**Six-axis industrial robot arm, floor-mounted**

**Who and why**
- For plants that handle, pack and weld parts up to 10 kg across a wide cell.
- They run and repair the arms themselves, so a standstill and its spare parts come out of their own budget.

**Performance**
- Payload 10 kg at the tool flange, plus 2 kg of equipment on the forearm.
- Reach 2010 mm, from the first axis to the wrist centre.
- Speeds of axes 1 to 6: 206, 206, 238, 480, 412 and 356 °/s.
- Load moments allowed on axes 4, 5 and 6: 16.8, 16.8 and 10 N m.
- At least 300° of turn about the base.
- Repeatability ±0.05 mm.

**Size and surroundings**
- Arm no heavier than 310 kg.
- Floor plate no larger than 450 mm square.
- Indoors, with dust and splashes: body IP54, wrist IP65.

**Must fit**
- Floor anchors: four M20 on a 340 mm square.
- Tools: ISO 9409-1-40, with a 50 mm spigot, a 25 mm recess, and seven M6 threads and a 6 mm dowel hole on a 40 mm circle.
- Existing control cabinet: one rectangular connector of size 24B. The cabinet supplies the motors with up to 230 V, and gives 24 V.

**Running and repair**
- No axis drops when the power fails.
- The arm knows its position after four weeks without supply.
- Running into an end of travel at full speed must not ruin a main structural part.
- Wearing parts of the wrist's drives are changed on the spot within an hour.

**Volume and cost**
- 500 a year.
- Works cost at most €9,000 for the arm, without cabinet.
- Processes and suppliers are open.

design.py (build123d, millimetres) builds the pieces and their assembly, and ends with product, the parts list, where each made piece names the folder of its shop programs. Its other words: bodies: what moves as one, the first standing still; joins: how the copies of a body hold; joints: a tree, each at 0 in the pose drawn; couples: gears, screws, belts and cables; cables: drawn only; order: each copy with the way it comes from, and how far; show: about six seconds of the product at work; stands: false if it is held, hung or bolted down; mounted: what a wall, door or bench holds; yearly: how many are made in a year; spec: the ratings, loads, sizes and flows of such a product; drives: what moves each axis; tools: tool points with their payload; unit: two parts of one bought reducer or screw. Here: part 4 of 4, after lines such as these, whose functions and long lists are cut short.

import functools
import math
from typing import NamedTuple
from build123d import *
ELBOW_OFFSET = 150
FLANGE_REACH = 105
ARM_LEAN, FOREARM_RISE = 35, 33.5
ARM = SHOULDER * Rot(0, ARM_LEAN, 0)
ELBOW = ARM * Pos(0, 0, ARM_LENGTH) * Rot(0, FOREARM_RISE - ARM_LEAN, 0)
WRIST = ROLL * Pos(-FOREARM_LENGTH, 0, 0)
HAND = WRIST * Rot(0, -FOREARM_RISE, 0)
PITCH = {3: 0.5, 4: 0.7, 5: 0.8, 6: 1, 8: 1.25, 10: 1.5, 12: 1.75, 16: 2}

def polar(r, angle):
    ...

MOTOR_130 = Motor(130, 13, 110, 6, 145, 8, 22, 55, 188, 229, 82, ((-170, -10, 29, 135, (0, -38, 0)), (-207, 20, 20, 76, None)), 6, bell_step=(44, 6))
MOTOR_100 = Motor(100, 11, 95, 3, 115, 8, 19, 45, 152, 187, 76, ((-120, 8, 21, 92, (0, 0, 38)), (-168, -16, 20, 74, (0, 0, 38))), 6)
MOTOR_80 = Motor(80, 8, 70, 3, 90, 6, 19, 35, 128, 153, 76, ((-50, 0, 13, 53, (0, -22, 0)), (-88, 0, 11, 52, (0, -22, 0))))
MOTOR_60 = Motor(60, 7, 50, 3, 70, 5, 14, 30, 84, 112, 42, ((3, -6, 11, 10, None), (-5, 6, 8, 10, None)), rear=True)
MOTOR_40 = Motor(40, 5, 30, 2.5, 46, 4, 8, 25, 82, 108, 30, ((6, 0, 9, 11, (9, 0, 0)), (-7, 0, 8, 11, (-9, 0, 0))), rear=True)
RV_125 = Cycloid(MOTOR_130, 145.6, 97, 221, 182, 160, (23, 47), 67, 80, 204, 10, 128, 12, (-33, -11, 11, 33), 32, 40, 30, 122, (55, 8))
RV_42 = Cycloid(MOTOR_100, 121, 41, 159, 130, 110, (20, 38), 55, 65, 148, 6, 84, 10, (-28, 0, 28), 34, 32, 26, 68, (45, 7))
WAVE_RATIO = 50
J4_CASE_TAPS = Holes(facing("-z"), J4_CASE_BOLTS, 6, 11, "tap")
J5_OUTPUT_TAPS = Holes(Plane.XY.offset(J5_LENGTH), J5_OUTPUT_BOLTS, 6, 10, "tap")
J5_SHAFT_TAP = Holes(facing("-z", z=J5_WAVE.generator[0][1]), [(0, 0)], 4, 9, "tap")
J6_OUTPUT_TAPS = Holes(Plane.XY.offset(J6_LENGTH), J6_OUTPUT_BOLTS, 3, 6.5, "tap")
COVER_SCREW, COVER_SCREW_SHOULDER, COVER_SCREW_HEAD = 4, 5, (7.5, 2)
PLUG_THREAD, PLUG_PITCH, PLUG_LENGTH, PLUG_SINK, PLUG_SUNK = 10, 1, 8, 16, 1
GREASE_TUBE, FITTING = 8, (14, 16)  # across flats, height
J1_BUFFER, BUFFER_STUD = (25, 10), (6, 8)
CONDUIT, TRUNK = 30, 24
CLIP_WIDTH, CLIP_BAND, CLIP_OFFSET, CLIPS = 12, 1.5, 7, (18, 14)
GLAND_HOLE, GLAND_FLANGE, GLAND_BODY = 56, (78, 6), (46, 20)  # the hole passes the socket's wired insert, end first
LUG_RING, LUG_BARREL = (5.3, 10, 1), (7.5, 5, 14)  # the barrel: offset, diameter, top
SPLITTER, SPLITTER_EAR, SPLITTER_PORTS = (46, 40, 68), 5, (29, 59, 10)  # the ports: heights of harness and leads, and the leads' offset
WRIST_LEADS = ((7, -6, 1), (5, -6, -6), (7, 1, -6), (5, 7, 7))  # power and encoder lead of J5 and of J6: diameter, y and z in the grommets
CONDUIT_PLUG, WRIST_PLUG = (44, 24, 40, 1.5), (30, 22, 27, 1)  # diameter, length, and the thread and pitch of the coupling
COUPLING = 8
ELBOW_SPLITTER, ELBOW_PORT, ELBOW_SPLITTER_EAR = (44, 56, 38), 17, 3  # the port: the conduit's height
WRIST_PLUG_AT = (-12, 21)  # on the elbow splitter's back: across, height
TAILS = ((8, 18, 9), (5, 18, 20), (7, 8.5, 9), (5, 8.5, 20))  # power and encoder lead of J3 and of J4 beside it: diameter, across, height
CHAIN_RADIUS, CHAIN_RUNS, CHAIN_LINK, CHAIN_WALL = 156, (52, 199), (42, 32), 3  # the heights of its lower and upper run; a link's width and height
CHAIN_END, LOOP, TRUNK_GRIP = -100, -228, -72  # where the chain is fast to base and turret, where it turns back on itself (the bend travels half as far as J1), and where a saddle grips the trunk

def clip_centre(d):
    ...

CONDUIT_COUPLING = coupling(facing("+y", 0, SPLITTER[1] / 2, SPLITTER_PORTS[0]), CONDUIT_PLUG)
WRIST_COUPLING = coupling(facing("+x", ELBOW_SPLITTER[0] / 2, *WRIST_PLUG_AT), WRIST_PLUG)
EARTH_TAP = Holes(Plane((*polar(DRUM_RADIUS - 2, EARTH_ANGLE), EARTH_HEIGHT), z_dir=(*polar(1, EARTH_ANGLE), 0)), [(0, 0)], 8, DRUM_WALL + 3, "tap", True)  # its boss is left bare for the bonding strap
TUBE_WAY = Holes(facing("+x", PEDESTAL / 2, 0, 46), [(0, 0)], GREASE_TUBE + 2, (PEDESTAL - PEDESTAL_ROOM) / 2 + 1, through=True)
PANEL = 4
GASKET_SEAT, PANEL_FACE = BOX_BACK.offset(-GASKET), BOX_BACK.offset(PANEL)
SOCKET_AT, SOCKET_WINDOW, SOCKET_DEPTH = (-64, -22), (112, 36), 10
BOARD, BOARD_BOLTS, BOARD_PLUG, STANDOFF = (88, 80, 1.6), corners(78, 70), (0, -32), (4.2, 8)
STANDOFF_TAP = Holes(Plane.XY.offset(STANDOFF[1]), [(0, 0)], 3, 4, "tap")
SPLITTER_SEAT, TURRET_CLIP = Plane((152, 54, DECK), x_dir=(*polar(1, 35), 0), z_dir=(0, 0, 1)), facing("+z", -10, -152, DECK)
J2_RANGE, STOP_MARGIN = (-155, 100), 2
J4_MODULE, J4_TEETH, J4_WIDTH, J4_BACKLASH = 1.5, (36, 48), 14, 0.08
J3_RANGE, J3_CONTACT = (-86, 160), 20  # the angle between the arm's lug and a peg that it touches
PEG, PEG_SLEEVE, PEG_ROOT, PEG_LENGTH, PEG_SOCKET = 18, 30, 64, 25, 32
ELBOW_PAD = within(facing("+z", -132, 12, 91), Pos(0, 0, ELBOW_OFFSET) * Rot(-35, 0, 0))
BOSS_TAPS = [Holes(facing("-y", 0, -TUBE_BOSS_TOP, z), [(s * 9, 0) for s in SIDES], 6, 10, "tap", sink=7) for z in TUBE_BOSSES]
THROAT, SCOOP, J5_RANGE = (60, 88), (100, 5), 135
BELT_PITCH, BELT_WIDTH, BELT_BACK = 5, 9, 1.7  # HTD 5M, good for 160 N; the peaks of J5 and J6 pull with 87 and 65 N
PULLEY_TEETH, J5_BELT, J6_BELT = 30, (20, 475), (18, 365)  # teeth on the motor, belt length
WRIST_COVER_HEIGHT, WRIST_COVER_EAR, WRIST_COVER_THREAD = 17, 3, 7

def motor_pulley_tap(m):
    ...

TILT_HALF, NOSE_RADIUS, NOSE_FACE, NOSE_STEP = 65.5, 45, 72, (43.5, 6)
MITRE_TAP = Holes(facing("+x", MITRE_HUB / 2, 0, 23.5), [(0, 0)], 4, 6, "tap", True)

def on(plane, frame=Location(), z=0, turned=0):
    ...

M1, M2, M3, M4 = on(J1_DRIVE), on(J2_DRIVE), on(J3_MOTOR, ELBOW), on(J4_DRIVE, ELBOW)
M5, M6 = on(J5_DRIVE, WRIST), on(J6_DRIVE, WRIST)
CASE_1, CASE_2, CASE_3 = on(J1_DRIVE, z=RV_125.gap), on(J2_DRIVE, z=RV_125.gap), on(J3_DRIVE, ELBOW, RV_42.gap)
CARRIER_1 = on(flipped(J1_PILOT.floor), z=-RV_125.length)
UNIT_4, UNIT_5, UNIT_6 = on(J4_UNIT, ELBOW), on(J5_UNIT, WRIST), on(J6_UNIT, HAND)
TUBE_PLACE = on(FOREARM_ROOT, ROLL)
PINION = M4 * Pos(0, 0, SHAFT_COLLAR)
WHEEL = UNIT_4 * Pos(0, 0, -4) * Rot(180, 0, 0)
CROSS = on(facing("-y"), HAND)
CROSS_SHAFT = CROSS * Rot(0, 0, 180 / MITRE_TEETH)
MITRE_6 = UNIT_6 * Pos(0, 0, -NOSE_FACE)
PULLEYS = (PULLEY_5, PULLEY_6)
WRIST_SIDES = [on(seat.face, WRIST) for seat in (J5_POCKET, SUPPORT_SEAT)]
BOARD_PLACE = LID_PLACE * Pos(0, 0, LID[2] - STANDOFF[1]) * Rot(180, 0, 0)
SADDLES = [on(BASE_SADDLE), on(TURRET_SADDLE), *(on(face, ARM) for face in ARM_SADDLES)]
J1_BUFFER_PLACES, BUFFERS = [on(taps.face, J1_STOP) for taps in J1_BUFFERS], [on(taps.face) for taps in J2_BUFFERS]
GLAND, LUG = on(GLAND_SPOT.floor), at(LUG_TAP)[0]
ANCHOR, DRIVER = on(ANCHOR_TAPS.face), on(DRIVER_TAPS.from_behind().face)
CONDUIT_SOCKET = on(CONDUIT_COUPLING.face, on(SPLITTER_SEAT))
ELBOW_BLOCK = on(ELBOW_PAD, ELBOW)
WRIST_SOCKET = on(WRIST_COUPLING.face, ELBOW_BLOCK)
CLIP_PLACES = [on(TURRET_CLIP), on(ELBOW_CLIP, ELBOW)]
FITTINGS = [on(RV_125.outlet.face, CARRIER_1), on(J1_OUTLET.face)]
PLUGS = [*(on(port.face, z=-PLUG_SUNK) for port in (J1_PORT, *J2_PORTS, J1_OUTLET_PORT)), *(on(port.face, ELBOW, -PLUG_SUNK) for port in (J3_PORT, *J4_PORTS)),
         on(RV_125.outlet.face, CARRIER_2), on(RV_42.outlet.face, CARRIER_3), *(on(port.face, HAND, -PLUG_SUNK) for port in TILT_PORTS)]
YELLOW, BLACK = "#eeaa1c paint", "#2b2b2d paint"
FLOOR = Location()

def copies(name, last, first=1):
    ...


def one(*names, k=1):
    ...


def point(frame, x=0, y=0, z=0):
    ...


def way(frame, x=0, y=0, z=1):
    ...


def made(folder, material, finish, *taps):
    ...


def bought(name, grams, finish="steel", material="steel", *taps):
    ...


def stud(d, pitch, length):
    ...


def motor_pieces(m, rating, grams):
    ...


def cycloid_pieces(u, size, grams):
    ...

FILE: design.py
def wave_pieces(joint, name, grams, finishes=("steel", "steel"), case=(), output=(), shaft=()):
    return {f"{joint} circular spline": bought(name, grams[0], finishes[0], "steel", *case), f"{joint} crossed-roller bearing": bought(name, grams[1]),
            f"{joint} output seal": bought(name, grams[4], "brown rubber", "rubber FKM"),
            f"{joint} flexspline": bought(name, grams[2], finishes[1], "steel", *output), f"{joint} wave generator": bought(name, grams[3], "steel", "steel", *shaft)}


def stator_of(frame, k=1):
    return one(*(f"Motor {frame} {part}" for part in ("housing", "stator", "brake", "encoder")), k=k)


def wave_unit(joint):
    return one(*(f"{joint} {part}" for part in ("circular spline", "crossed-roller bearing", "output seal", "flexspline", "wave generator")))


def saddle_of(k):
    return [f"Saddle-{k - 1}" if k > 1 else "Trunk saddle-1", *copies("Saddle screw", 2 * k, 2 * k - 1)]


def hinge(name, base, moves, place, axis=(0, 0, 1), limits=None):
    return {"name": name, "type": "hinge", "on": base, "moves": moves, "at": point(place), "axis": way(place, *axis), **({"range": limits} if limits else {})}


def put(names, frame=FLOOR, side=(0, 0, 1), travel=60, **more):
    return {"put": [names] if isinstance(names, str) else names, "from": way(frame, *side), "travel": travel, **more}


def group(name, *steps):
    return {"group": name, "steps": list(steps)}


UP, DOWN, OUT = (0, 0, 1), (0, 0, -1), (1, 0, 0)


def fit_saddle(k):
    return [put(saddle_of(k)[0], SADDLES[k - 1], UP, 45), put(saddle_of(k)[1:], SADDLES[k - 1], UP, 20)]


def fit_clip(name, k):
    return [put(f"{name} lead clip-1", CLIP_PLACES[k - 1], UP, 30), put(f"Clip screw-{k}", CLIP_PLACES[k - 1], UP, 20)]


def fit_plugs(*numbers):
    return [put(f"Grease plug-{k}", PLUGS[k - 1], UP, 15) for k in numbers]


def fit_cycloid(size, ring, k, case, screws):
    unit = [*one(f"Reducer {size} case", f"Reducer {size} carrier", k=k), *copies(f"Reducer {size} bearing", 2 * k, 2 * k - 1)]
    name = f"reducer {size}-{k}"
    return [group(name, {"put": unit}, put(f"O-ring {ring}-{k}", case, DOWN, 20)), put(f"@{name}", case, UP, 90), put(screws, case, UP, 55)]


def fit_main_motor(frame, size, seal, k, place, end_screw, screws, path=None):
    name = f"motor {frame}-{k}"
    return [put(f"Lip seal {seal}-{k}", place, DOWN, 30),
            group(name, {"put": [*stator_of(frame, k), f"Motor {frame} rotor-{k}"]}, put(f"Reducer {size} input gear-{k}", place, UP, 60), put(end_screw, place, UP, 90)),
            {"put": [f"@{name}"], "path": path} if path else put(f"@{name}", place, DOWN, 260), put(screws, place, DOWN, 30)]


def fit_wrist_motor(joint, m, place, screws, k):
    name = f"{joint} drive"
    return [group(name, {"put": [*stator_of(m.frame), f"Motor {m.frame} rotor-1"]}, put(f"{joint} motor plate-1", place, UP, 40), put(screws, place, DOWN, 15),
                  put(f"{joint} motor pulley-1", place, UP, 35), put(f"Hub set screw-{k}", place, OUT, 10)),
            put(f"@{name}", place, UP, 150), put(copies("Plate screw", 4 * k, 4 * k - 3), place, UP, 35),
            put(f"Driven pulley-{k}", PULLEYS[k - 1], UP, 25), put(f"Pulley washer-{k}", PULLEYS[k - 1], UP, 10), put(f"Pulley screw-{k}", PULLEYS[k - 1], UP, 15),
            # The endless belt is walked over the pulley without flanges, and tensioned by sliding the motor's plate
            {"put": [f"{joint} belt-1"], "in_place": "wound"}]


def close_wrist(k):
    side = WRIST_SIDES[k - 1]
    return [put(f"Wrist gasket-{k}", side, UP, 25), put(f"Wrist cover-{k}", side, UP, 25), put(copies("Wrist cover screw", 8 * k, 8 * k - 7), side, UP, 30)]


IRON, ALLOY, GEAR_STEEL = "ductile iron", "aluminium A356", "case-hardening steel 16MnCr5"
SCREWS = {"Board screw": "ISO4762 M3x5", "Lug screw": "ISO4762 M5x8", "Clip screw": "ISO4762 M5x8", "Splitter screw": "ISO4762 M5x16",
          "Socket screw": "ISO4762 M4x8", "Panel screw": "ISO7380 M4x12", "Box screw": "ISO4762 M6x20", "Saddle screw": "ISO4762 M5x8",
          "Cable cover screw": "ISO4762 M5x16", "Case screw M10": "ISO4762 M10x40", "Carrier screw M12": "ISO4762 M12x35", "Input gear screw": "ISO4762 M6x80", "Case screw M6": "ISO4762 M6x30",
          "Carrier screw M10": "ISO4762 M10x30", "J3 input gear screw": "ISO4762 M6x35", "Gear set screw": "ISO4026 M5x5", "J4 case screw": "ISO4762 M6x16", "Forearm screw": "ISO4762 M5x20",
          "Fork screw": "ISO4762 M8x35", "Motor screw M5": "ISO4762 M5x12", "Motor screw M4": "ISO4762 M4x10", "Plate screw": "ISO4762 M4x12", "Hub set screw": "ISO4026 M4x4", "Pulley screw": "ISO7380 M4x8",
          "J5 case screw": "ISO4762 M3x14", "J5 output screw": "ISO4762 M6x20", "Trunnion screw": "ISO4762 M4x16", "J6 case screw": "ISO4762 M3x10", "Flange screw": "ISO4762 M3x8",
          "Gland screw": "ISO4762 M4x12", "Buffer screw": "ISO4762 M5x12", "Elbow splitter screw": "ISO4762 M5x10",
          "Trough screw": "ISO7380 M5x12", "Shelf screw": "ISO7380 M5x12", "Chain anchor screw": "ISO7380 M5x12", "Driver screw": "ISO7380 M5x12",
          "J4 long case screw": "ISO4762 M6x50", "Keeper screw": "ISO7380 M4x8", "Earth washer": "ISO7089 M8", "Fork washer": "ISO7089 M8", "J1 stop screw": "ISO4762 M16x50",
          "Fork dowel": "ISO2338 5x16", "J5 dowel": "ISO2338 5x10",
          "O-ring 177": "ORING 177x3", "O-ring 125": "ORING 125x3", "O-ring 82": "ORING 82x2", "O-ring 78": "ORING 78x1.5", "O-ring 70": "ORING 70x1.5", "O-ring 7": "ORING 7x1.5"}
SUPPORT_BEARING = "sealed thin-section ball bearing 6812-2RS, 60 x 78 x 10"
SHAFT_BEARING = "sealed deep-groove ball bearing 6900-2RS, 10 x 22 x 6"
J3_ANGLE = FOREARM_RISE - ARM_LEAN
J4_STAGE = J4_TEETH[1] / J4_TEETH[0]

BEND = 3.05  # the least radius of a cable, in diameters


def cable(d, *runs):
    """runs: (body, frame, corners). The corners are rounded."""
    marks = [(body, (frame * Pos(*p)).position) for body, frame, points in runs for p in points]
    legs = [b - a for (_, a), (_, b) in zip(marks, marks[1:])]
    spot = lambda body, p, heading: [body, [round(v, 1) for v in p], [round(v, 4) for v in heading.normalized()]]
    through = [spot(*marks[0], legs[0])]
    for (body, p), before, after in zip(marks[1:], legs, legs[1:]):
        tangent = BEND * d * math.tan(math.radians(before.get_angle(after)) / 2)
        through += [spot(body, p - before.normalized() * tangent, before), spot(body, p + after.normalized() * tangent, after)]
    return {"d": d, "finish": "black rubber", "through": [*through, spot(*marks[-1], legs[-1])]}


def plugged(body, place, m, k, straight):
    """The straight run out of a motor's plug: 0 power and brake, 1 encoder."""
    mouth, heading = m.lead(k)
    return body, place, [mouth, mouth + heading * straight]


def ring(r, z, *angles):
    return [(*polar(r, a), z) for a in angles]


def from_elbow(across, height, straight, socket=0):
    """The straight run into the back of the elbow splitter, or into the plug on it."""
    return "elbow", ELBOW_BLOCK, [(ELBOW_SPLITTER[0] / 2 + socket + out, across, height) for out in (straight, 0)]


def tail(k, straight, *runs):
    d, *port = TAILS[k]
    return cable(d, *runs, from_elbow(*port, straight))


def wrist_lead(k, place, m, *in_fork):
    """From its motor through both grommets to the wrist plug; between the grommets it twists with J4."""
    (d, y, z), pin = WRIST_LEADS[k], WRIST_PINS[k]
    into_plug = from_elbow(WRIST_PLUG_AT[0] + pin[0], WRIST_PLUG_AT[1] + pin[1], pin[2], WRIST_PLUG[1])
    bend = ELBOW_PAD.origin.X + into_plug[2][0][0]
    mouth = ("forearm", place, [m.lead(k % 2)[0]])
    return cable(d, mouth, ("forearm", WRIST, [*in_fork, (FORK_TURN, y, z), (270, y, z)]), ("elbow", ELBOW, [(x, y, ELBOW_OFFSET + z) for x in (-260, bend)]), into_plug)


def at_splitter(side, straight, across=None, socket=0):
    """The straight run into a port of the splitter: side 1 its front, -1 its back; across: 1 or -1 for a motor's lead."""
    x, z = (across * SPLITTER_PORTS[2], SPLITTER_PORTS[1]) if across else (0, SPLITTER_PORTS[0])
    return "turret", on(SPLITTER_SEAT), [(x, side * (SPLITTER[1] / 2 + socket + out), z) for out in (straight, 0)]


def in_clip(body, k, across, start, end):
    y, z = clip_centre(CLIPS[k])
    return body, CLIP_PLACES[k], [(x, y + across, z) for x in (start, end)]


def backward(run):
    return *run[:2], run[2][::-1]


def in_box(d, *points):
    """A length of slack in the connector box, to the socket's back; corners as (y, z)."""
    return cable(d, ("base", FLOOR, [(TRUNK_END, *points[0]), *((BOX_SLACK, *p) for p in points), (SOCKET_BACK, *points[-1])]))


FORK_TURN, BOX_SLACK = 212, 272  # where the leads turn in the fork's room, and in the connector box
TRUNK_END = GLAND.position.X + GLAND_BODY[1]
SOCKET_BACK = PANEL_FACE.origin.X - SOCKET_DEPTH
WRIST_PINS = ((-5, -5, 42), (-5, 5, 52), (5, 4, 44), (5, -6, 33))  # where the four leads enter their plug, and their straight run before it
J5_PLUGS, J6_PLUGS = ([(WRIST.inverse() * place * Pos(m.lead(k)[0])).position for k in (0, 1)] for place, m in ((M5, MOTOR_60), (M6, MOTOR_40)))
# Electrics. The servo drives, the 24 V supply and the stop circuit stand in the controller's cabinet; all reach the arm through the harness socket.
#   Motor power  3 x 0 to 230 V and earth from the drives J1 to J6, each with an overload trip. Rated / peak current and cores:
#                J1, J2 16 / 48 A, 2.5 mm2; J3 9 / 27 A, 1.5 mm2; J4 4.5 / 13 A, J5 1.6 / 5 A and J6 1 / 3 A, 0.75 mm2
#   Brakes       24 V from the brake output of each drive, a pair in its motor's power lead: 0.9, 0.9, 0.7, 0.4, 0.3, 0.25 A
#   Encoders     5 V, 0.15 A each, and an RS-485 pair to the same drive; 3.6 V, 0.1 mA each from the battery board while the cabinet is off, by a third pair in the same screened lead
#   Stop         the buttons on cabinet and pendant cut the drives' torque (two channels) and the 24 V of the brakes, which then close
#   Earth        the socket's frame to every motor's frame, and by a wire of its own to the lug in the box, which is bolted to the base on bare faces
#   Contacts     18 phases, 12 for the brakes and 24 for the encoders: 54 of the socket's 61. The battery's six pairs join the trunk behind the socket, at the gland.
#                From there an axis takes 12: 3 phases, 2 brake, 4 encoder, 2 battery and a screen. With earth, J3 to J6 take 49 of the conduit plug's 52, and J5 and J6 25 of the wrist plug's 28
# The harness comes in three lengths, each wired and tested on the bench: the trunk from the socket's insert to J1, J2 and the harness splitter; the conduit from there to J3, J4 and the
# elbow splitter; and the wrist's four leads, which are drawn in from the elbow, motor plugs first, and gripped by the split grommets before the wrist's motors go in.
# The trunk is a sleeved bundle of loose high-flex cores, none over 5 mm. It lies in the circular energy chain, which keeps the bend at 15 diameters of a core
# In turn: trunk, its slack of power and of signal cores, conduit, the power and the encoder lead of J1 to J6, the battery's lead to the trunk, the earth wire, and the tube
CABLES = [
    cable(TRUNK, ("base", GLAND, [(0, 0, GLAND_BODY[1]), (0, 0, -62)]), ("base", FLOOR, ring(CHAIN_RADIUS, CHAIN_RUNS[0], TRUNK_GRIP + 16, CHAIN_END + 12, CHAIN_END - 12, -137, -164, -192, LOOP)),
          ("turret", FLOOR, ring(CHAIN_RADIUS, CHAIN_RUNS[1], LOOP, -192, -164, -137, CHAIN_END - 12, CHAIN_END + 12, -72, -52)), at_splitter(-1, 60)),
    in_box(12, (-52, 76), (95, 134), (95, 22), (-88, 50)),
    in_box(10, (-52, 64), (78, 118), (78, 37), (-40, 63)),
    cable(CONDUIT, backward(at_splitter(1, 21, socket=CONDUIT_PLUG[1])), ("turret", FLOOR, [(6, 170, 264), (-175, 215, 356), (-247, 214, 510)]), ("lower arm", ARM, [(0, 166, 82), (0, 166, 200), (0, 188, 400), (0, 188, 702), (-18, 252, 840)]),
          ("elbow", ELBOW, [(-77, 221, 149)]), ("elbow", ELBOW_BLOCK, [(0, ELBOW_SPLITTER[1] / 2 + out, ELBOW_PORT) for out in (63, 0)])),
    cable(11, plugged("turret", M1, MOTOR_130, 0, 36), ("turret", FLOOR, [(58, 124, 294)]), at_splitter(1, 34, 1)),
    cable(6, plugged("turret", M1, MOTOR_130, 1, 24), ("turret", FLOOR, [(104, 4, 385), (76, 98, 345), (76, 100, 296)]), at_splitter(1, 16, -1)),
    cable(11, plugged("turret", M2, MOTOR_130, 0, 35), ("turret", FLOOR, [(-80, -152, 595)]), in_clip("turret", 0, 3.2, -66, 46), at_splitter(-1, 34, -1)),
    cable(6, plugged("turret", M2, MOTOR_130, 1, 20), ("turret", FLOOR, [(-104, -200, 470), (-92, -162, 430)]), in_clip("turret", 0, -5.7, -78, 40), ("turret", FLOOR, [(90, -152, 246)]), at_splitter(-1, 50, 1)),
    tail(0, 48, plugged("elbow", M3, MOTOR_100, 0, 50), ("elbow", ELBOW, [(-45, -17, 65), (30, -16, 68), (72, -28, 36), (108, -8, 34), (88, 34, 78)]), in_clip("elbow", 1, -2.7, 37, -50)),
    tail(1, 62, plugged("elbow", M3, MOTOR_100, 1, 88), ("elbow", ELBOW, [(-58, -30, 46), (-22, -26, 64), (34, -26, 62), (72, -36, 24), (116, -8, 26), (96, 42, 78)]), in_clip("elbow", 1, 4.2, 39, -40)),
    tail(2, 36, plugged("elbow", M4, MOTOR_80, 0, 41), ("elbow", ELBOW, [(-60, 44, 112)])),
    tail(3, 72, plugged("elbow", M4, MOTOR_80, 1, 53), ("elbow", ELBOW, [(-34, 19, 116), (-34, 42, 150)])),
    wrist_lead(0, M5, MOTOR_60, *((x, -77, J5_PLUGS[0].Z) for x in (J5_PLUGS[0].X, FORK_TURN))),
    wrist_lead(1, M5, MOTOR_60, *((x, -72, J5_PLUGS[1].Z) for x in (J5_PLUGS[1].X, FORK_TURN))),
    wrist_lead(2, M6, MOTOR_40, (J6_PLUGS[0].X, J6_PLUGS[0].Y, 38.5), *((x, WRIST_LEADS[2][1], 38.5) for x in (170, FORK_TURN))),
    wrist_lead(3, M6, MOTOR_40, (J6_PLUGS[1].X, J6_PLUGS[1].Y, -37), *((x, WRIST_LEADS[3][1], -37) for x in (170, FORK_TURN))),
    cable(5, ("base", BOARD_PLACE, [(*BOARD_PLUG, BOARD[2]), (*BOARD_PLUG, 28)]), ("base", FLOOR, [(288, 0, 69), (250, -43, 70), (TRUNK_END, -43, 70)])),
    cable(4, ("base", LUG, [(LUG_BARREL[0], 0, z) for z in (LUG_BARREL[2], 30)]), ("base", FLOOR, [(x, -110, 46) for x in (246, SOCKET_BACK)])),

    {**cable(GREASE_TUBE, ("base", FITTINGS[0], [(0, 0, FITTING[1])]), ("base", FLOOR, [(x, 0, TUBE_WAY.face.origin.Z) for x in (0, 125)]), ("base", FITTINGS[1], [(0, 0, FITTING[1] + out) for out in (46, 0)])), "finish": "white plastic"},
]

product = {
    "name": "Six-axis industrial robot arm, 10 kg, 2010 mm",
    "yearly": 500,
    "pieces": {
        "Base": made("base", IRON, YELLOW),
        "J1 stop": made("j1_stop", "mild steel S235", YELLOW),
        "Connector box": made("connector_box", ALLOY, YELLOW),
        "Box gasket": made("box_gasket", "foam", "black rubber"),
        "Lid gasket": made("lid_gasket", "foam", "black rubber"),
        "Connector plate": made("connector_plate", "steel DC01", YELLOW),
        "Battery lid": made("battery_lid", "steel DC01", YELLOW),
        "Battery board": made("battery_board", "FR4", "green plastic"),
        "Trunk saddle": made("trunk_saddle", "steel DC01", "zinc steel"),
        "Saddle": made("saddle", "steel DC01", "zinc steel"),
        "Turret": made("turret", IRON, YELLOW),
        "Cable cover": made("cable_cover", ALLOY, YELLOW),
        "Lower arm": made("lower_arm", IRON, YELLOW),
        "Arm cap": made("arm_cap", "aluminium 6061-T6", YELLOW),
        "Elbow housing": made("elbow_housing", IRON, YELLOW),
        "Stop pin": made("stop_pin", "mild steel S235", YELLOW),
        "J4 pinion": made("j4_pinion", GEAR_STEEL, "steel"),
        "J4 wheel": made("j4_wheel", GEAR_STEEL, "steel"),
        "Cable sleeve": made("cable_sleeve", "acetal (POM)", "black plastic"),
        "Forearm": made("forearm", ALLOY, YELLOW),
        "Wrist fork": made("wrist_fork", ALLOY, YELLOW),
        "Wrist gasket": made("wrist_gasket", "foam", "#c98a14 rubber"),
        "Wrist cover": made("wrist_cover", ALLOY, YELLOW),
        "J5 motor plate": made("j5_motor_plate", "mild steel S235", "zinc steel"),
        "J6 motor plate": made("j6_motor_plate", "mild steel S235", "zinc steel"),
        "Driven pulley": made("driven_pulley", "aluminium 6061-T6", "aluminium"),
        "Tilt housing": made("tilt_housing", ALLOY, YELLOW),
        "J5 clamp washer": made("j5_washer", "structural steel S355", "zinc steel"),
        "Trunnion": made("trunnion", "steel C45", "blackened steel"),
        "Cross shaft": made("cross_shaft", "steel C45", "steel"),
        "Tool flange": made("tool_flange", "steel C45", "blackened steel"),
        **motor_pieces(MOTOR_130, "3 kW, 9.5 N m", 12000), **motor_pieces(MOTOR_100, "1.5 kW, 4.8 N m", 6000), **motor_pieces(MOTOR_80, "750 W, 2.4 N m", 3200),
        **motor_pieces(MOTOR_60, "200 W, 0.64 N m", 1300), **motor_pieces(MOTOR_40, "100 W, 0.32 N m", 550),
        **cycloid_pieces(RV_125, 125, (4000, 450, 9000, 540)), **cycloid_pieces(RV_42, 42, (1900, 300, 3800, 250)),
        **wave_pieces("J4", "hollow strain wave reducer size 32, ratio 50, with output seal and two crossed-roller bearings (C0 44 kN each, 900 N m allowed)", (1400, 450, 1750, 650, 30), ("steel", YELLOW), case=[J4_CASE_TAPS]),
        **wave_pieces("J5", "strain wave reducer size 20, ratio 50, rear flange, with input shaft, crossed-roller bearing and output seal", (480, 110, 280, 130, 8), output=[J5_OUTPUT_TAPS], shaft=[J5_SHAFT_TAP]),
        **wave_pieces("J6", "strain wave reducer size 20, ratio 50, front flange, with input shaft, crossed-roller bearing and output seal", (450, 100, 380, 130, 7), ("steel", "blackened steel"), output=[J6_OUTPUT_TAPS]),
        **{name: {"bought": size} for name, size in SCREWS.items()},
        "Earth screw": {"bought": "ISO4762 M8x12", "finish": YELLOW},
        "Wrist cover screw": {**bought("low-head shoulder screw 5 x 4, M4 x 7", 2, YELLOW), **stud(COVER_SCREW, PITCH[COVER_SCREW], WRIST_COVER_THREAD)},
        "Lid screw": {**bought("low-head shoulder screw 5 x 3, M4 x 4", 1.6), **stud(COVER_SCREW, PITCH[COVER_SCREW], PANEL)},
        "Standoff": bought("blind self-clinching standoff M3 x 8", 0.7, "zinc steel", "steel", STANDOFF_TAP),
        "Trunk gland": bought("split flanged cable gland with seal, IP66, for 20 to 25 mm", 70, "black plastic", "PA6"),
        "Earth lug": bought("angled crimp ring terminal M5, 4 mm2", 2, "tin", "copper"),
        "Harness splitter": bought("potted harness splitter with strain relief, IP67", 150, "black plastic", "PA6", CONDUIT_COUPLING),
        "Conduit plug": {**bought("keyed round hybrid plug M40 with screw coupling and conduit fitting, 500 V, IP67, 52 contacts, 4 of them for 30 A", 140, "black plastic", "PA6"), **stud(*CONDUIT_PLUG[2:], COUPLING)},
        "Elbow splitter": bought("potted harness splitter with conduit fitting and strain relief, IP67", 110, "black plastic", "PA6", WRIST_COUPLING),
        "Wrist plug": {**bought("keyed round hybrid plug M27 with screw coupling, 300 V, IP67, 28 contacts", 55, "black plastic", "PA6"), **stud(*WRIST_PLUG[2:], COUPLING)},
        "Chain trough": bought(f"guide trough for a {CHAIN_LINK[0]} x {CHAIN_LINK[1]} circular energy chain", 260, "black plastic", "PA6"),
        "Chain shelf": bought(f"glide bar with ramps for a {CHAIN_LINK[0]} x {CHAIN_LINK[1]} circular energy chain", 150, "black plastic", "HDPE"),
        "Chain anchor": bought(f"fixed end bracket for a {CHAIN_LINK[0]} x {CHAIN_LINK[1]} circular energy chain", 60, "black plastic", "PA6"),
        "Chain driver": bought(f"moving end bracket for a {CHAIN_LINK[0]} x {CHAIN_LINK[1]} circular energy chain", 60, "black plastic", "PA6"),
        "J2 lead clip": bought(f"rubber-lined cable clip DIN 3016, {CLIPS[0]} mm", 9, "zinc steel"),
        "J3 lead clip": bought(f"rubber-lined cable clip DIN 3016, {CLIPS[1]} mm", 7, "zinc steel"),
        "Grommet": bought("split cable grommet for a 29 mm hole, 2 x 7 and 2 x 5 mm", 11, "black rubber", "rubber EPDM"),
        "Stop sleeve": bought(f"polyurethane stop sleeve {PEG} x {PEG_SLEEVE} x {PEG_LENGTH}", 12, "#d89a18 rubber", "polyurethane"),
        "Carrier dowel": bought("hardened diamond locating pin DIN 6321 C, head 8 g6 x 10, shank 6 n6 x 9", 5),
        "Bearing spacer": bought("ground spacer sleeve 10 x 13 x 26", 11),
        "Motor screw M8": {"bought": "ISO4762 M8x25", "finish": "blackened steel"},
        "Motor screw M6": {"bought": "ISO4762 M6x20", "finish": "blackened steel"},
        "Harness socket": bought("heavy-duty rectangular bulkhead connector size 24B, 61 contacts and earth, 500 V, IP65, with flange seal and two levers", 520, YELLOW, "aluminium"),
        "J1 buffer": {**bought("polyurethane stop buffer 25 x 10 with M6 stud", 12, "#d89a18 rubber", "polyurethane"), **stud(BUFFER_STUD[0], PITCH[BUFFER_STUD[0]], BUFFER_STUD[1])},
        "Buffer": bought("polyurethane stop buffer 48 x 18 x 20 on a steel foot", 40, "#d89a18 rubber", "polyurethane"),
        "Grease plug": {**bought("screw plug DIN 906 M10x1", 4, YELLOW), **stud(PLUG_THREAD, PLUG_PITCH, PLUG_LENGTH)},
        "Access plug": {**bought("screw plug DIN 906 M10x1", 4, YELLOW), **stud(PLUG_THREAD, PLUG_PITCH, PLUG_LENGTH)},
        "Grease fitting": {**bought(f"straight push-in fitting M10x1 for {GREASE_TUBE} mm tube", 14, "brass", "brass"), **stud(PLUG_THREAD, PLUG_PITCH, PLUG_LENGTH)},
        "Sealing ring": bought("copper sealing ring DIN 7603 A 6 x 10 x 1", 0.4, "copper", "copper"),
        "Keeper washer": bought("thick washer DIN 7349 M4", 1.2),
        "Lip seal 40": bought("radial shaft seal 40 x 55 x 8 FKM", 14, "brown rubber", "rubber FKM"),
        "Lip seal 32": bought("radial shaft seal 32 x 45 x 7 FKM", 9, "brown rubber", "rubber FKM"),
        "Lip seal 45": bought("radial shaft seal 45 x 55 x 7 FKM", 10, "brown rubber", "rubber FKM"),
        "Lip seal 14": bought("radial shaft seal 14 x 24 x 7 FKM", 3, "brown rubber", "rubber FKM"),
        "J5 motor pulley": bought(f"flanged timing pulley HTD 5M, {J5_BELT[0]} teeth, bore 14", 35, "aluminium", "aluminium", motor_pulley_tap(MOTOR_60)),
        "J6 motor pulley": bought(f"flanged timing pulley HTD 5M, {J6_BELT[0]} teeth, bore 8", 28, "aluminium", "aluminium", motor_pulley_tap(MOTOR_40)),
        "J5 belt": bought(f"toothed belt HTD {J5_BELT[1]}-5M-{BELT_WIDTH}", 17, "black rubber", "rubber CR"),
        "J6 belt": bought(f"toothed belt HTD {J6_BELT[1]}-5M-{BELT_WIDTH}", 13, "black rubber", "rubber CR"),
        "Pulley washer": bought("thick washer DIN 7349 M4", 1.2),
        "Key": bought("parallel key DIN 6885 A 3 x 3 x 8", 0.5),
        "Mitre gear": bought("hardened mitre gear, module 1.5, 20 teeth, bore 10", 45, "blackened steel", "steel", MITRE_TAP),
        "Cross bearing inner ring": bought(SHAFT_BEARING, 3),
        "Cross bearing outer ring": bought(SHAFT_BEARING, 6),
        "Support bearing inner ring": bought(SUPPORT_BEARING, 40),
        "Support bearing outer ring": bought(SUPPORT_BEARING, 65),
    },
    "bodies": {
        "base": ["Base-1"],
        "turret": [*one("Turret", "Cable cover"), *copies("Cable cover screw", 4), *copies("Reducer 125 case", 2), *copies("Reducer 125 bearing", 4), *copies("O-ring 177", 2), *copies("Lip seal 40", 2),
                   *copies("Case screw M10", 32), *stator_of(130), *stator_of(130, 2), *copies("Motor screw M8", 8), *copies("Buffer", 2), *copies("Buffer screw", 4), *copies("Grease plug", 3), *saddle_of(2),
                   *one("Harness splitter", "Conduit plug", "Chain driver", "J2 lead clip", "Clip screw"), *copies("Splitter screw", 2), *copies("Driver screw", 2), "Chain trough-2", *copies("Trough screw", 8, 5)],
        "J1 rotor": one("Motor 130 rotor", "Reducer 125 input gear", "Input gear screw"),
        "J2 rotor": one("Motor 130 rotor", "Reducer 125 input gear", "Input gear screw", k=2),
        "lower arm": [*one("Lower arm", "Reducer 42 carrier"), "Reducer 125 carrier-2", *copies("Arm cap", 2), *copies("Carrier screw M12", 24, 13), *copies("Carrier screw M10", 9), *copies("Carrier dowel", 3, 2),
                      *saddle_of(3), *saddle_of(4), *copies("Grease plug", 9, 8)],
        "elbow": [*one("Elbow housing", "Reducer 42 case", "O-ring 125", "Lip seal 32", "J4 circular spline", "Cable sleeve"), *copies("J4 crossed-roller bearing", 2), *copies("Reducer 42 bearing", 2), *copies("Case screw M6", 16),
                  *stator_of(100), *stator_of(80), *copies("Motor screw M8", 12, 9), *copies("Motor screw M6", 4), *copies("J4 case screw", 6), *copies("Grease plug", 7, 5),
                  *(copy for name in ("Stop pin", "Stop sleeve", "J4 long case screw", "Sealing ring", "Keeper washer", "Keeper screw", "Elbow splitter screw") for copy in copies(name, 2)),
                  *one("J4 output seal", "O-ring 82", "O-ring 70", "Lip seal 45", "Grommet", "Elbow splitter", "Wrist plug", "J3 lead clip"), "Clip screw-2"],
        "J3 rotor": one("Motor 100 rotor", "Reducer 42 input gear", "J3 input gear screw"),
        "J4 rotor": one("Motor 80 rotor", "J4 pinion", "Gear set screw"),
        "J4 input": [*one("J4 wave generator", "J4 wheel"), "Gear set screw-2"],
        "forearm": [*one("Forearm", "Wrist fork", "J4 flexspline", "Fork dowel", "J5 motor plate", "J6 motor plate", "J5 belt", "J6 belt", "J5 circular spline", "J5 crossed-roller bearing", "Support bearing outer ring"),
                    *copies("Forearm screw", 12), *copies("Fork washer", 4), *copies("Fork screw", 4), *copies("Access plug", 4), *copies("Wrist gasket", 2), *copies("Wrist cover", 2), *copies("Wrist cover screw", 16), *stator_of(60), *stator_of(40),
                    *copies("Motor screw M5", 4), *copies("Motor screw M4", 4), *copies("Plate screw", 8), *copies("J5 case screw", 12), *one("J5 output seal", "O-ring 78"), "Grommet-2"],
        "J5 rotor": one("Motor 60 rotor", "J5 motor pulley", "Hub set screw"),
        "J5 input": one("J5 wave generator", "Driven pulley", "Pulley washer", "Pulley screw"),
        "J6 rotor": [*one("Motor 40 rotor", "J6 motor pulley"), "Hub set screw-2"],
        "tilt housing": [*one("Tilt housing", "J5 dowel", "J5 flexspline", "Trunnion", "Support bearing inner ring", "J6 circular spline", "J6 crossed-roller bearing"), *copies("J5 output screw", 6), *copies("Trunnion screw", 4),
                         *copies("Cross bearing outer ring", 2), *copies("J6 case screw", 12), *one("J5 clamp washer", "J6 output seal", "Lip seal 14"), *copies("Grease plug", 11, 10)],
        "cross shaft": [*one("Cross shaft", "Bearing spacer", "Mitre gear"), *one("Driven pulley", "Pulley washer", "Pulley screw", k=2), *copies("Key", 2), *copies("Cross bearing inner ring", 2), "Hub set screw-3"],
        "J6 input": ["J6 wave generator-1", "Mitre gear-2", "Hub set screw-4"],
        "flange": [*one("Tool flange", "J6 flexspline"), *copies("Flange screw", 16)],
    },
    # Every screw and stud is set in threadlocker, which also seals the threads that go through a wall. The machined joints of forearm, fork and tilt housing
    # are closed with flange sealant. The plugs' contacts
    "joins": [[a, b, "press"] for a, b in (
        *((standoff, "Battery lid-1") for standoff in copies("Standoff", 4)), *((cap, "Lower arm-1") for cap in (*copies("Arm cap", 2), *copies("Carrier dowel", 3, 2))),
        *((seal, "Turret-1") for seal in copies("Lip seal 40", 2)), ("Lip seal 32-1", "Elbow housing-1"), ("Lip seal 45-1", "Elbow housing-1"), ("Carrier dowel-1", "Base-1"), ("Fork dowel-1", "Forearm-1"),
        ("J5 dowel-1", "Tilt housing-1"), ("Cable sleeve-1", "Elbow housing-1"), ("Grommet-1", "Cable sleeve-1"), ("Grommet-2", "Forearm-1"),
        ("Lip seal 14-1", "Trunnion-1"), ("Support bearing inner ring-1", "Trunnion-1"), ("Support bearing outer ring-1", "O-ring 78-1"), *((ring, "Trunnion-1") for ring in copies("Cross bearing outer ring", 2)),
        *((ring, "Cross shaft-1") for ring in copies("Cross bearing inner ring", 2)))]
    + [[a, b, "glue"] for k in (1, 2) for a, b in ((f"Stop pin-{k}", "Elbow housing-1"), one("Stop sleeve", "Stop pin", k=k))],
    # The ranges are the controller's. J1 to J3 meet their buffers about 2 degrees further on; J4 to J6 have none.
    "joints": [
        hinge("J1", "base", "turret", CARRIER_1, DOWN, [-170, 170]),
        hinge("J2", "turret", "lower arm", CASE_2, UP, [end - ARM_LEAN for end in J2_RANGE]),
        hinge("J3", "lower arm", "elbow", CASE_3, UP, [end - J3_ANGLE for end in J3_RANGE]),
        hinge("J4", "elbow", "forearm", UNIT_4, UP, [-200, 200]),
        hinge("J5", "forearm", "tilt housing", WRIST, (0, 1, 0), [FOREARM_RISE - J5_RANGE, FOREARM_RISE + J5_RANGE]),
        hinge("J6", "tilt housing", "flange", UNIT_6, UP, [-360, 360]),
        hinge("J1 motor", "turret", "J1 rotor", M1), hinge("J2 motor", "turret", "J2 rotor", M2), hinge("J3 motor", "elbow", "J3 rotor", M3),
        hinge("J4 input", "elbow", "J4 input", UNIT_4), hinge("J4 motor", "elbow", "J4 rotor", M4),
        hinge("J5 input", "forearm", "J5 input", UNIT_5, DOWN), hinge("J5 motor", "forearm", "J5 rotor", M5),
        hinge("J6 input", "tilt housing", "J6 input", UNIT_6), hinge("cross shaft", "tilt housing", "cross shaft", CROSS * Pos(0, 0, TILT_HALF)), hinge("J6 motor", "forearm", "J6 rotor", M6),
    ],
    "couples": [
        {"follows": "J1 motor", "drive": "J1", "ratio": RV_125.ratio, "between": one("Reducer 125 input gear", "Reducer 125 carrier"), "unit": True},
        {"follows": "J2 motor", "drive": "J2", "ratio": RV_125.ratio, "between": one("Reducer 125 input gear", "Reducer 125 carrier", k=2), "unit": True},
        {"follows": "J3 motor", "drive": "J3", "ratio": -RV_42.ratio, "between": one("Reducer 42 input gear", "Reducer 42 carrier"), "unit": True},
        {"follows": "J4 input", "drive": "J4", "ratio": -WAVE_RATIO, "between": one("J4 wave generator", "J4 flexspline"), "unit": True},
        {"follows": "J4 motor", "drive": "J4 input", "ratio": -J4_STAGE, "between": one("J4 pinion", "J4 wheel")},
        {"follows": "J5 input", "drive": "J5", "ratio": -WAVE_RATIO, "between": one("J5 wave generator", "J5 flexspline"), "unit": True},
        {"follows": "J5 motor", "drive": "J5 input", "between": one("J5 motor pulley", "Driven pulley"), "belt": "J5 belt-1"},
        {"follows": "J6 input", "drive": "J6", "ratio": -WAVE_RATIO, "between": one("J6 wave generator", "J6 flexspline"), "unit": True},
        {"follows": "cross shaft", "drive": "J6 input", "ratio": -1, "between": copies("Mitre gear", 2)},
        # The J6 belt also feels J5, which turns the cross shaft's pulley with it; the controller takes that out. It stands as "with" under drives
        {"follows": "J6 motor", "drive": "cross shaft", "between": ["J6 motor pulley-1", "Driven pulley-2"], "belt": "J6 belt-1"},
    ],
    # Rated: the motor's torque x the ratio x 0.8 (cycloidal) or 0.7 (strain wave), within the reducer's own rating. Peak: what the reducer bears in starting and stopping.
    # At full speed the motors run at 5000, 5000, 4800, 5330, 5150 and 4950 rpm, of the 6000 that they allow.
    "drives": [
        {"joint": "J1", "by": one("Motor 130 stator", "Motor 130 rotor"), "rated": 1100, "peak": 3060, "speed": 206, "brake": True},
        {"joint": "J2", "by": one("Motor 130 stator", "Motor 130 rotor", k=2), "rated": 1100, "peak": 3060, "speed": 206, "brake": True},
        {"joint": "J3", "by": one("Motor 100 stator", "Motor 100 rotor"), "rated": 410, "peak": 1020, "speed": 238, "brake": True},
        {"joint": "J4", "by": one("Motor 80 stator", "Motor 80 rotor"), "rated": 100, "peak": 210, "speed": 480, "brake": True},
        {"joint": "J5", "by": one("Motor 60 stator", "Motor 60 rotor"), "rated": 33, "peak": 73, "speed": 412, "brake": True},
        {"joint": "J6", "by": one("Motor 40 stator", "Motor 40 rotor"), "rated": 18, "peak": 54, "speed": 356, "brake": True, "with": "J5"},
    ],
    "tools": [{"on": "Tool flange-1", "at": point(HAND, -FLANGE_REACH), "payload_kg": 10}],
    "cables": CABLES,
    "order": [
        {"put": ["Base-1"]}, put("Carrier dowel-1"), put("Earth washer-1", on(EARTH_TAP.face), UP, 10), put("Earth screw-1", on(EARTH_TAP.face), UP, 20),
        put("J1 stop-1", side=OUT), put(copies("J1 stop screw", 2), side=OUT),
        *(put(f"J1 buffer-{k}", place, UP, 12) for k, place in enumerate(J1_BUFFER_PLACES, 1)), put("Grease fitting-2", FITTINGS[1], UP, 12), *fit_plugs(4),
        # The trunk is laid in here, its insert hanging out of the base's window; its splitter is passed up through the deck's slot as the turret comes down.
        put("Chain trough-1", travel=220), put(copies("Trough screw", 4), travel=220), put("Chain anchor-1", travel=220), put(copies("Chain anchor screw", 2), travel=220), *fit_saddle(1),
        put("Chain shelf-1"), put(copies("Shelf screw", 3)),
        group("turret", {"put": ["Turret-1"]}, *fit_cycloid(125, 177, 1, CASE_1, copies("Case screw M10", 16)), put("Grease fitting-1", FITTINGS[0], UP, 12), *fit_plugs(1, 2, 3),
              *(put(names, place, UP, 25) for k, place in enumerate(BUFFERS, 1) for names in (f"Buffer-{k}", copies("Buffer screw", 2 * k, 2 * k - 1))),
              put("Chain trough-2", DRIVER, UP, 130), put(copies("Trough screw", 8, 5), DRIVER, UP, 50), put("Chain driver-1", DRIVER, UP, 30), put(copies("Driver screw", 2), DRIVER, UP, 50)),
        put("@turret", travel=160), put(copies("Carrier screw M12", 12), side=DOWN, travel=45), put("Harness splitter-1"), put(copies("Splitter screw", 2)),
        *fit_main_motor(130, 125, 40, 1, M1, "Input gear screw-1", copies("Motor screw M8", 4), [[0, 0, 195], [300, 0, 0]]),
        *fit_cycloid(125, 177, 2, CASE_2, copies("Case screw M10", 32, 17)),
        group("lower arm", {"put": ["Lower arm-1"]}, put([*copies("Arm cap", 2), *copies("Carrier dowel", 3, 2)], side=(0, -1, 0))),
        put("@lower arm", CASE_2, UP, 60), put(copies("Carrier screw M12", 24, 13), CASE_2, UP, 110), *fit_plugs(8),
        *fit_main_motor(130, 125, 40, 2, M2, "Input gear screw-2", copies("Motor screw M8", 8, 5)),
        group("elbow", {"put": ["Elbow housing-1"]}, *fit_cycloid(42, 125, 1, CASE_3, copies("Case screw M6", 16)), *fit_plugs(5, 6, 7),
              put(copies("Stop pin", 2), CASE_3, UP, 40), put(copies("Stop sleeve", 2), CASE_3, UP, 30), put("Lip seal 45-1", UNIT_4, UP, 110)),
        put("@elbow", CASE_3, DOWN, 80), put(copies("Carrier screw M10", 9), CASE_3, UP, 90), *fit_plugs(9),
        *fit_main_motor(100, 42, 32, 1, M3, "J3 input gear screw-1", copies("Motor screw M8", 12, 9)),
        group("forearm", {"put": ["Wrist fork-1"]}, group("tube", {"put": ["Forearm-1"]}, put("Fork dowel-1", TUBE_PLACE, UP, 20)), put("@tube", TUBE_PLACE, DOWN, 30),
              put(copies("Fork washer", 4), TUBE_PLACE, UP, 20), put(copies("Fork screw", 4), TUBE_PLACE, UP, 45), put(copies("Access plug", 4), TUBE_PLACE, UP, 25), put("O-ring 78-1", CROSS, UP, 15),
              group("tilt", {"put": ["Tilt housing-1"]}, put("J5 dowel-1", UNIT_5, DOWN, 40), *fit_plugs(10, 11)), put("@tilt", WRIST, (-1, 0, 0), 130),
              put(wave_unit("J5"), UNIT_5, DOWN, 60), put(copies("J5 case screw", 12), UNIT_5, DOWN, 25), put("J5 clamp washer-1", UNIT_5, UP, 135), put(copies("J5 output screw", 6), UNIT_5, UP, 135),
              group("trunnion", {"put": ["Trunnion-1"]}, put(one("Support bearing inner ring", "Support bearing outer ring"), CROSS, DOWN, 50),
                    put(one("Cross bearing inner ring", "Cross bearing outer ring"), CROSS, DOWN, 25), put("Bearing spacer-1", CROSS, UP, 50), put(one("Cross bearing inner ring", "Cross bearing outer ring", k=2), CROSS, UP, 15),
                    put("Cross shaft-1", CROSS, DOWN, 65), put("Lip seal 14-1", CROSS, DOWN, 30), put("Key-1", CROSS_SHAFT, OUT, 40),
                    {"put": ["Key-2"], "path": [[2.2 * v for v in way(CROSS_SHAFT, *OUT)], [20 * v for v in way(CROSS_SHAFT, *UP)]]}, put("Mitre gear-1", CROSS, DOWN, 25), put("Hub set screw-3", CROSS_SHAFT, OUT, 10)),
              put("@trunnion", CROSS, UP, 80), put(copies("Trunnion screw", 4), CROSS, UP, 25),
              group("J6 unit", {"put": wave_unit("J6")}, put("Mitre gear-2", UNIT_6, DOWN, 25), put("Hub set screw-4", MITRE_6, OUT, 10)),
              put("@J6 unit", UNIT_6, UP, 70), put(copies("J6 case screw", 12), UNIT_6, UP, 25), put("Tool flange-1", UNIT_6, UP, 20), put(copies("Flange screw", 16), UNIT_6, UP, 25),
              put([*wave_unit("J4"), "J4 crossed-roller bearing-2"], UNIT_4, DOWN, 30), put(copies("Forearm screw", 12), UNIT_4, DOWN, 30), put("J4 wheel-1", UNIT_4, DOWN, 35), put("Gear set screw-2", WHEEL * Rot(0, 0, 180 / J4_TEETH[1]), OUT, 15),
              put("O-ring 82-1", UNIT_4, DOWN, 45)),
        put("@forearm", UNIT_4, UP, 130), put(copies("Sealing ring", 2), UNIT_4, DOWN, 70), put([*copies("J4 case screw", 6), *copies("J4 long case screw", 2)], UNIT_4, DOWN, 80),
        put("Cable sleeve-1", UNIT_4, DOWN, 140), put(copies("Keeper washer", 2), UNIT_4, DOWN, 10), put(copies("Keeper screw", 2), UNIT_4, DOWN, 15),
        # The wrist's leads are drawn in from the elbow, motor plugs first, while the fork is still empty. The split grommets are closed round them and pressed home; then the motors go in.
        {"put": ["Grommet-2"], "path": [[60 * v for v in way(TUBE_PLACE)], [0, -120, 0]]}, put("Grommet-1", UNIT_4, DOWN, 20),
        *fit_wrist_motor("J5", MOTOR_60, M5, copies("Motor screw M5", 4), 1), *fit_wrist_motor("J6", MOTOR_40, M6, copies("Motor screw M4", 4), 2),
        group("J4 drive", {"put": [*stator_of(80), "Motor 80 rotor-1"]}, put("O-ring 70-1", M4, UP, 40), put("J4 pinion-1", M4, UP, 40), put("Gear set screw-1", PINION, OUT, 12)),
        put("@J4 drive", M4, DOWN, 70), put(copies("Motor screw M6", 4), M4, DOWN, 240),
        # The conduit is drawn down through the lower arm, plug first.
        put("Elbow splitter-1", ELBOW_BLOCK, UP, 20), put(copies("Elbow splitter screw", 2), ELBOW_BLOCK, UP, 40), put("Wrist plug-1", WRIST_SOCKET, UP, 15), put("Conduit plug-1", CONDUIT_SOCKET, UP, 15),
        *fit_saddle(4), *fit_saddle(3), *fit_saddle(2), *fit_clip("J2", 1), *fit_clip("J3", 2), *close_wrist(1), *close_wrist(2),
        {"put": ["Cable cover-1"], "path": [[0, 0, 1], [160, 0, 0]]}, put(copies("Cable cover screw", 4), side=DOWN, travel=20),
        group("box", {"put": ["Connector box-1"]}, put(copies("O-ring 7", 4), side=(-1, 0, 0), travel=10)),
        put("@box", side=OUT), put(copies("Box screw", 4), side=OUT, travel=130), put(one("Trunk gland", "Earth lug"), side=OUT, travel=130), put([*copies("Gland screw", 4), "Lug screw-1"], side=OUT, travel=130),
        put("Box gasket-1", side=OUT), put("Connector plate-1", side=OUT), put(copies("Panel screw", 8), side=OUT),
        put("Harness socket-1", side=OUT), put(copies("Socket screw", 4), side=OUT),
        group("battery", {"put": ["Battery lid-1"]}, put(copies("Standoff", 4), side=OUT, travel=15), put("Battery board-1", side=(-1, 0, 0)), put(copies("Board screw", 4), side=(-1, 0, 0))),
        put("Lid gasket-1", side=OUT), put("@battery", side=OUT), put(copies("Lid screw", 4), side=OUT),
    ],
    "show": [
        {"move": {"J1": -55, "J2": -60, "J3": -10, "J5": -30}, "seconds": 1.4},
        {"move": {"J2": -85, "J3": -15, "J5": 0, "J6": 90}, "seconds": 0.8},
        {"move": {"J2": -45, "J3": -5, "J5": -50}, "seconds": 0.8},
        {"move": {"J1": 120, "J4": 120, "J5": 80, "J6": -180}, "seconds": 1.6},
        {"move": {"J2": -80, "J3": -25, "J4": 0, "J5": 5, "J6": 0}, "seconds": 1.0},
        {"move": {"J1": 0, "J2": 0, "J3": 0, "J5": 0}, "seconds": 1.4},
    ],
    "stands": False,
    "mounted": ["Base-1"],
    # The body is IP54 and the wrist IP65. Loads: the payload, 2 kg more on the forearm, and the moments allowed at the wrist.
    "spec": {"grams": 275000, "ip": 54, "volts": 230, "mates": [["Tool flange-1", "PCD 40"], ["Base-1", "holes 340"]],
             "loads": [{"on": "Tool flange-1", "newtons": 98, "way": [0, 0, -1], "at": point(HAND, -FLANGE_REACH)},
                       {"on": "Forearm-1", "newtons": 20, "way": [0, 0, -1], "at": point(TUBE_PLACE * Location(BOSS_TAPS[1].face))},
                       {"joint": "J4", "newton_metres": 16.8}, {"joint": "J5", "newton_metres": 16.8}, {"joint": "J6", "newton_metres": 10}]},
}
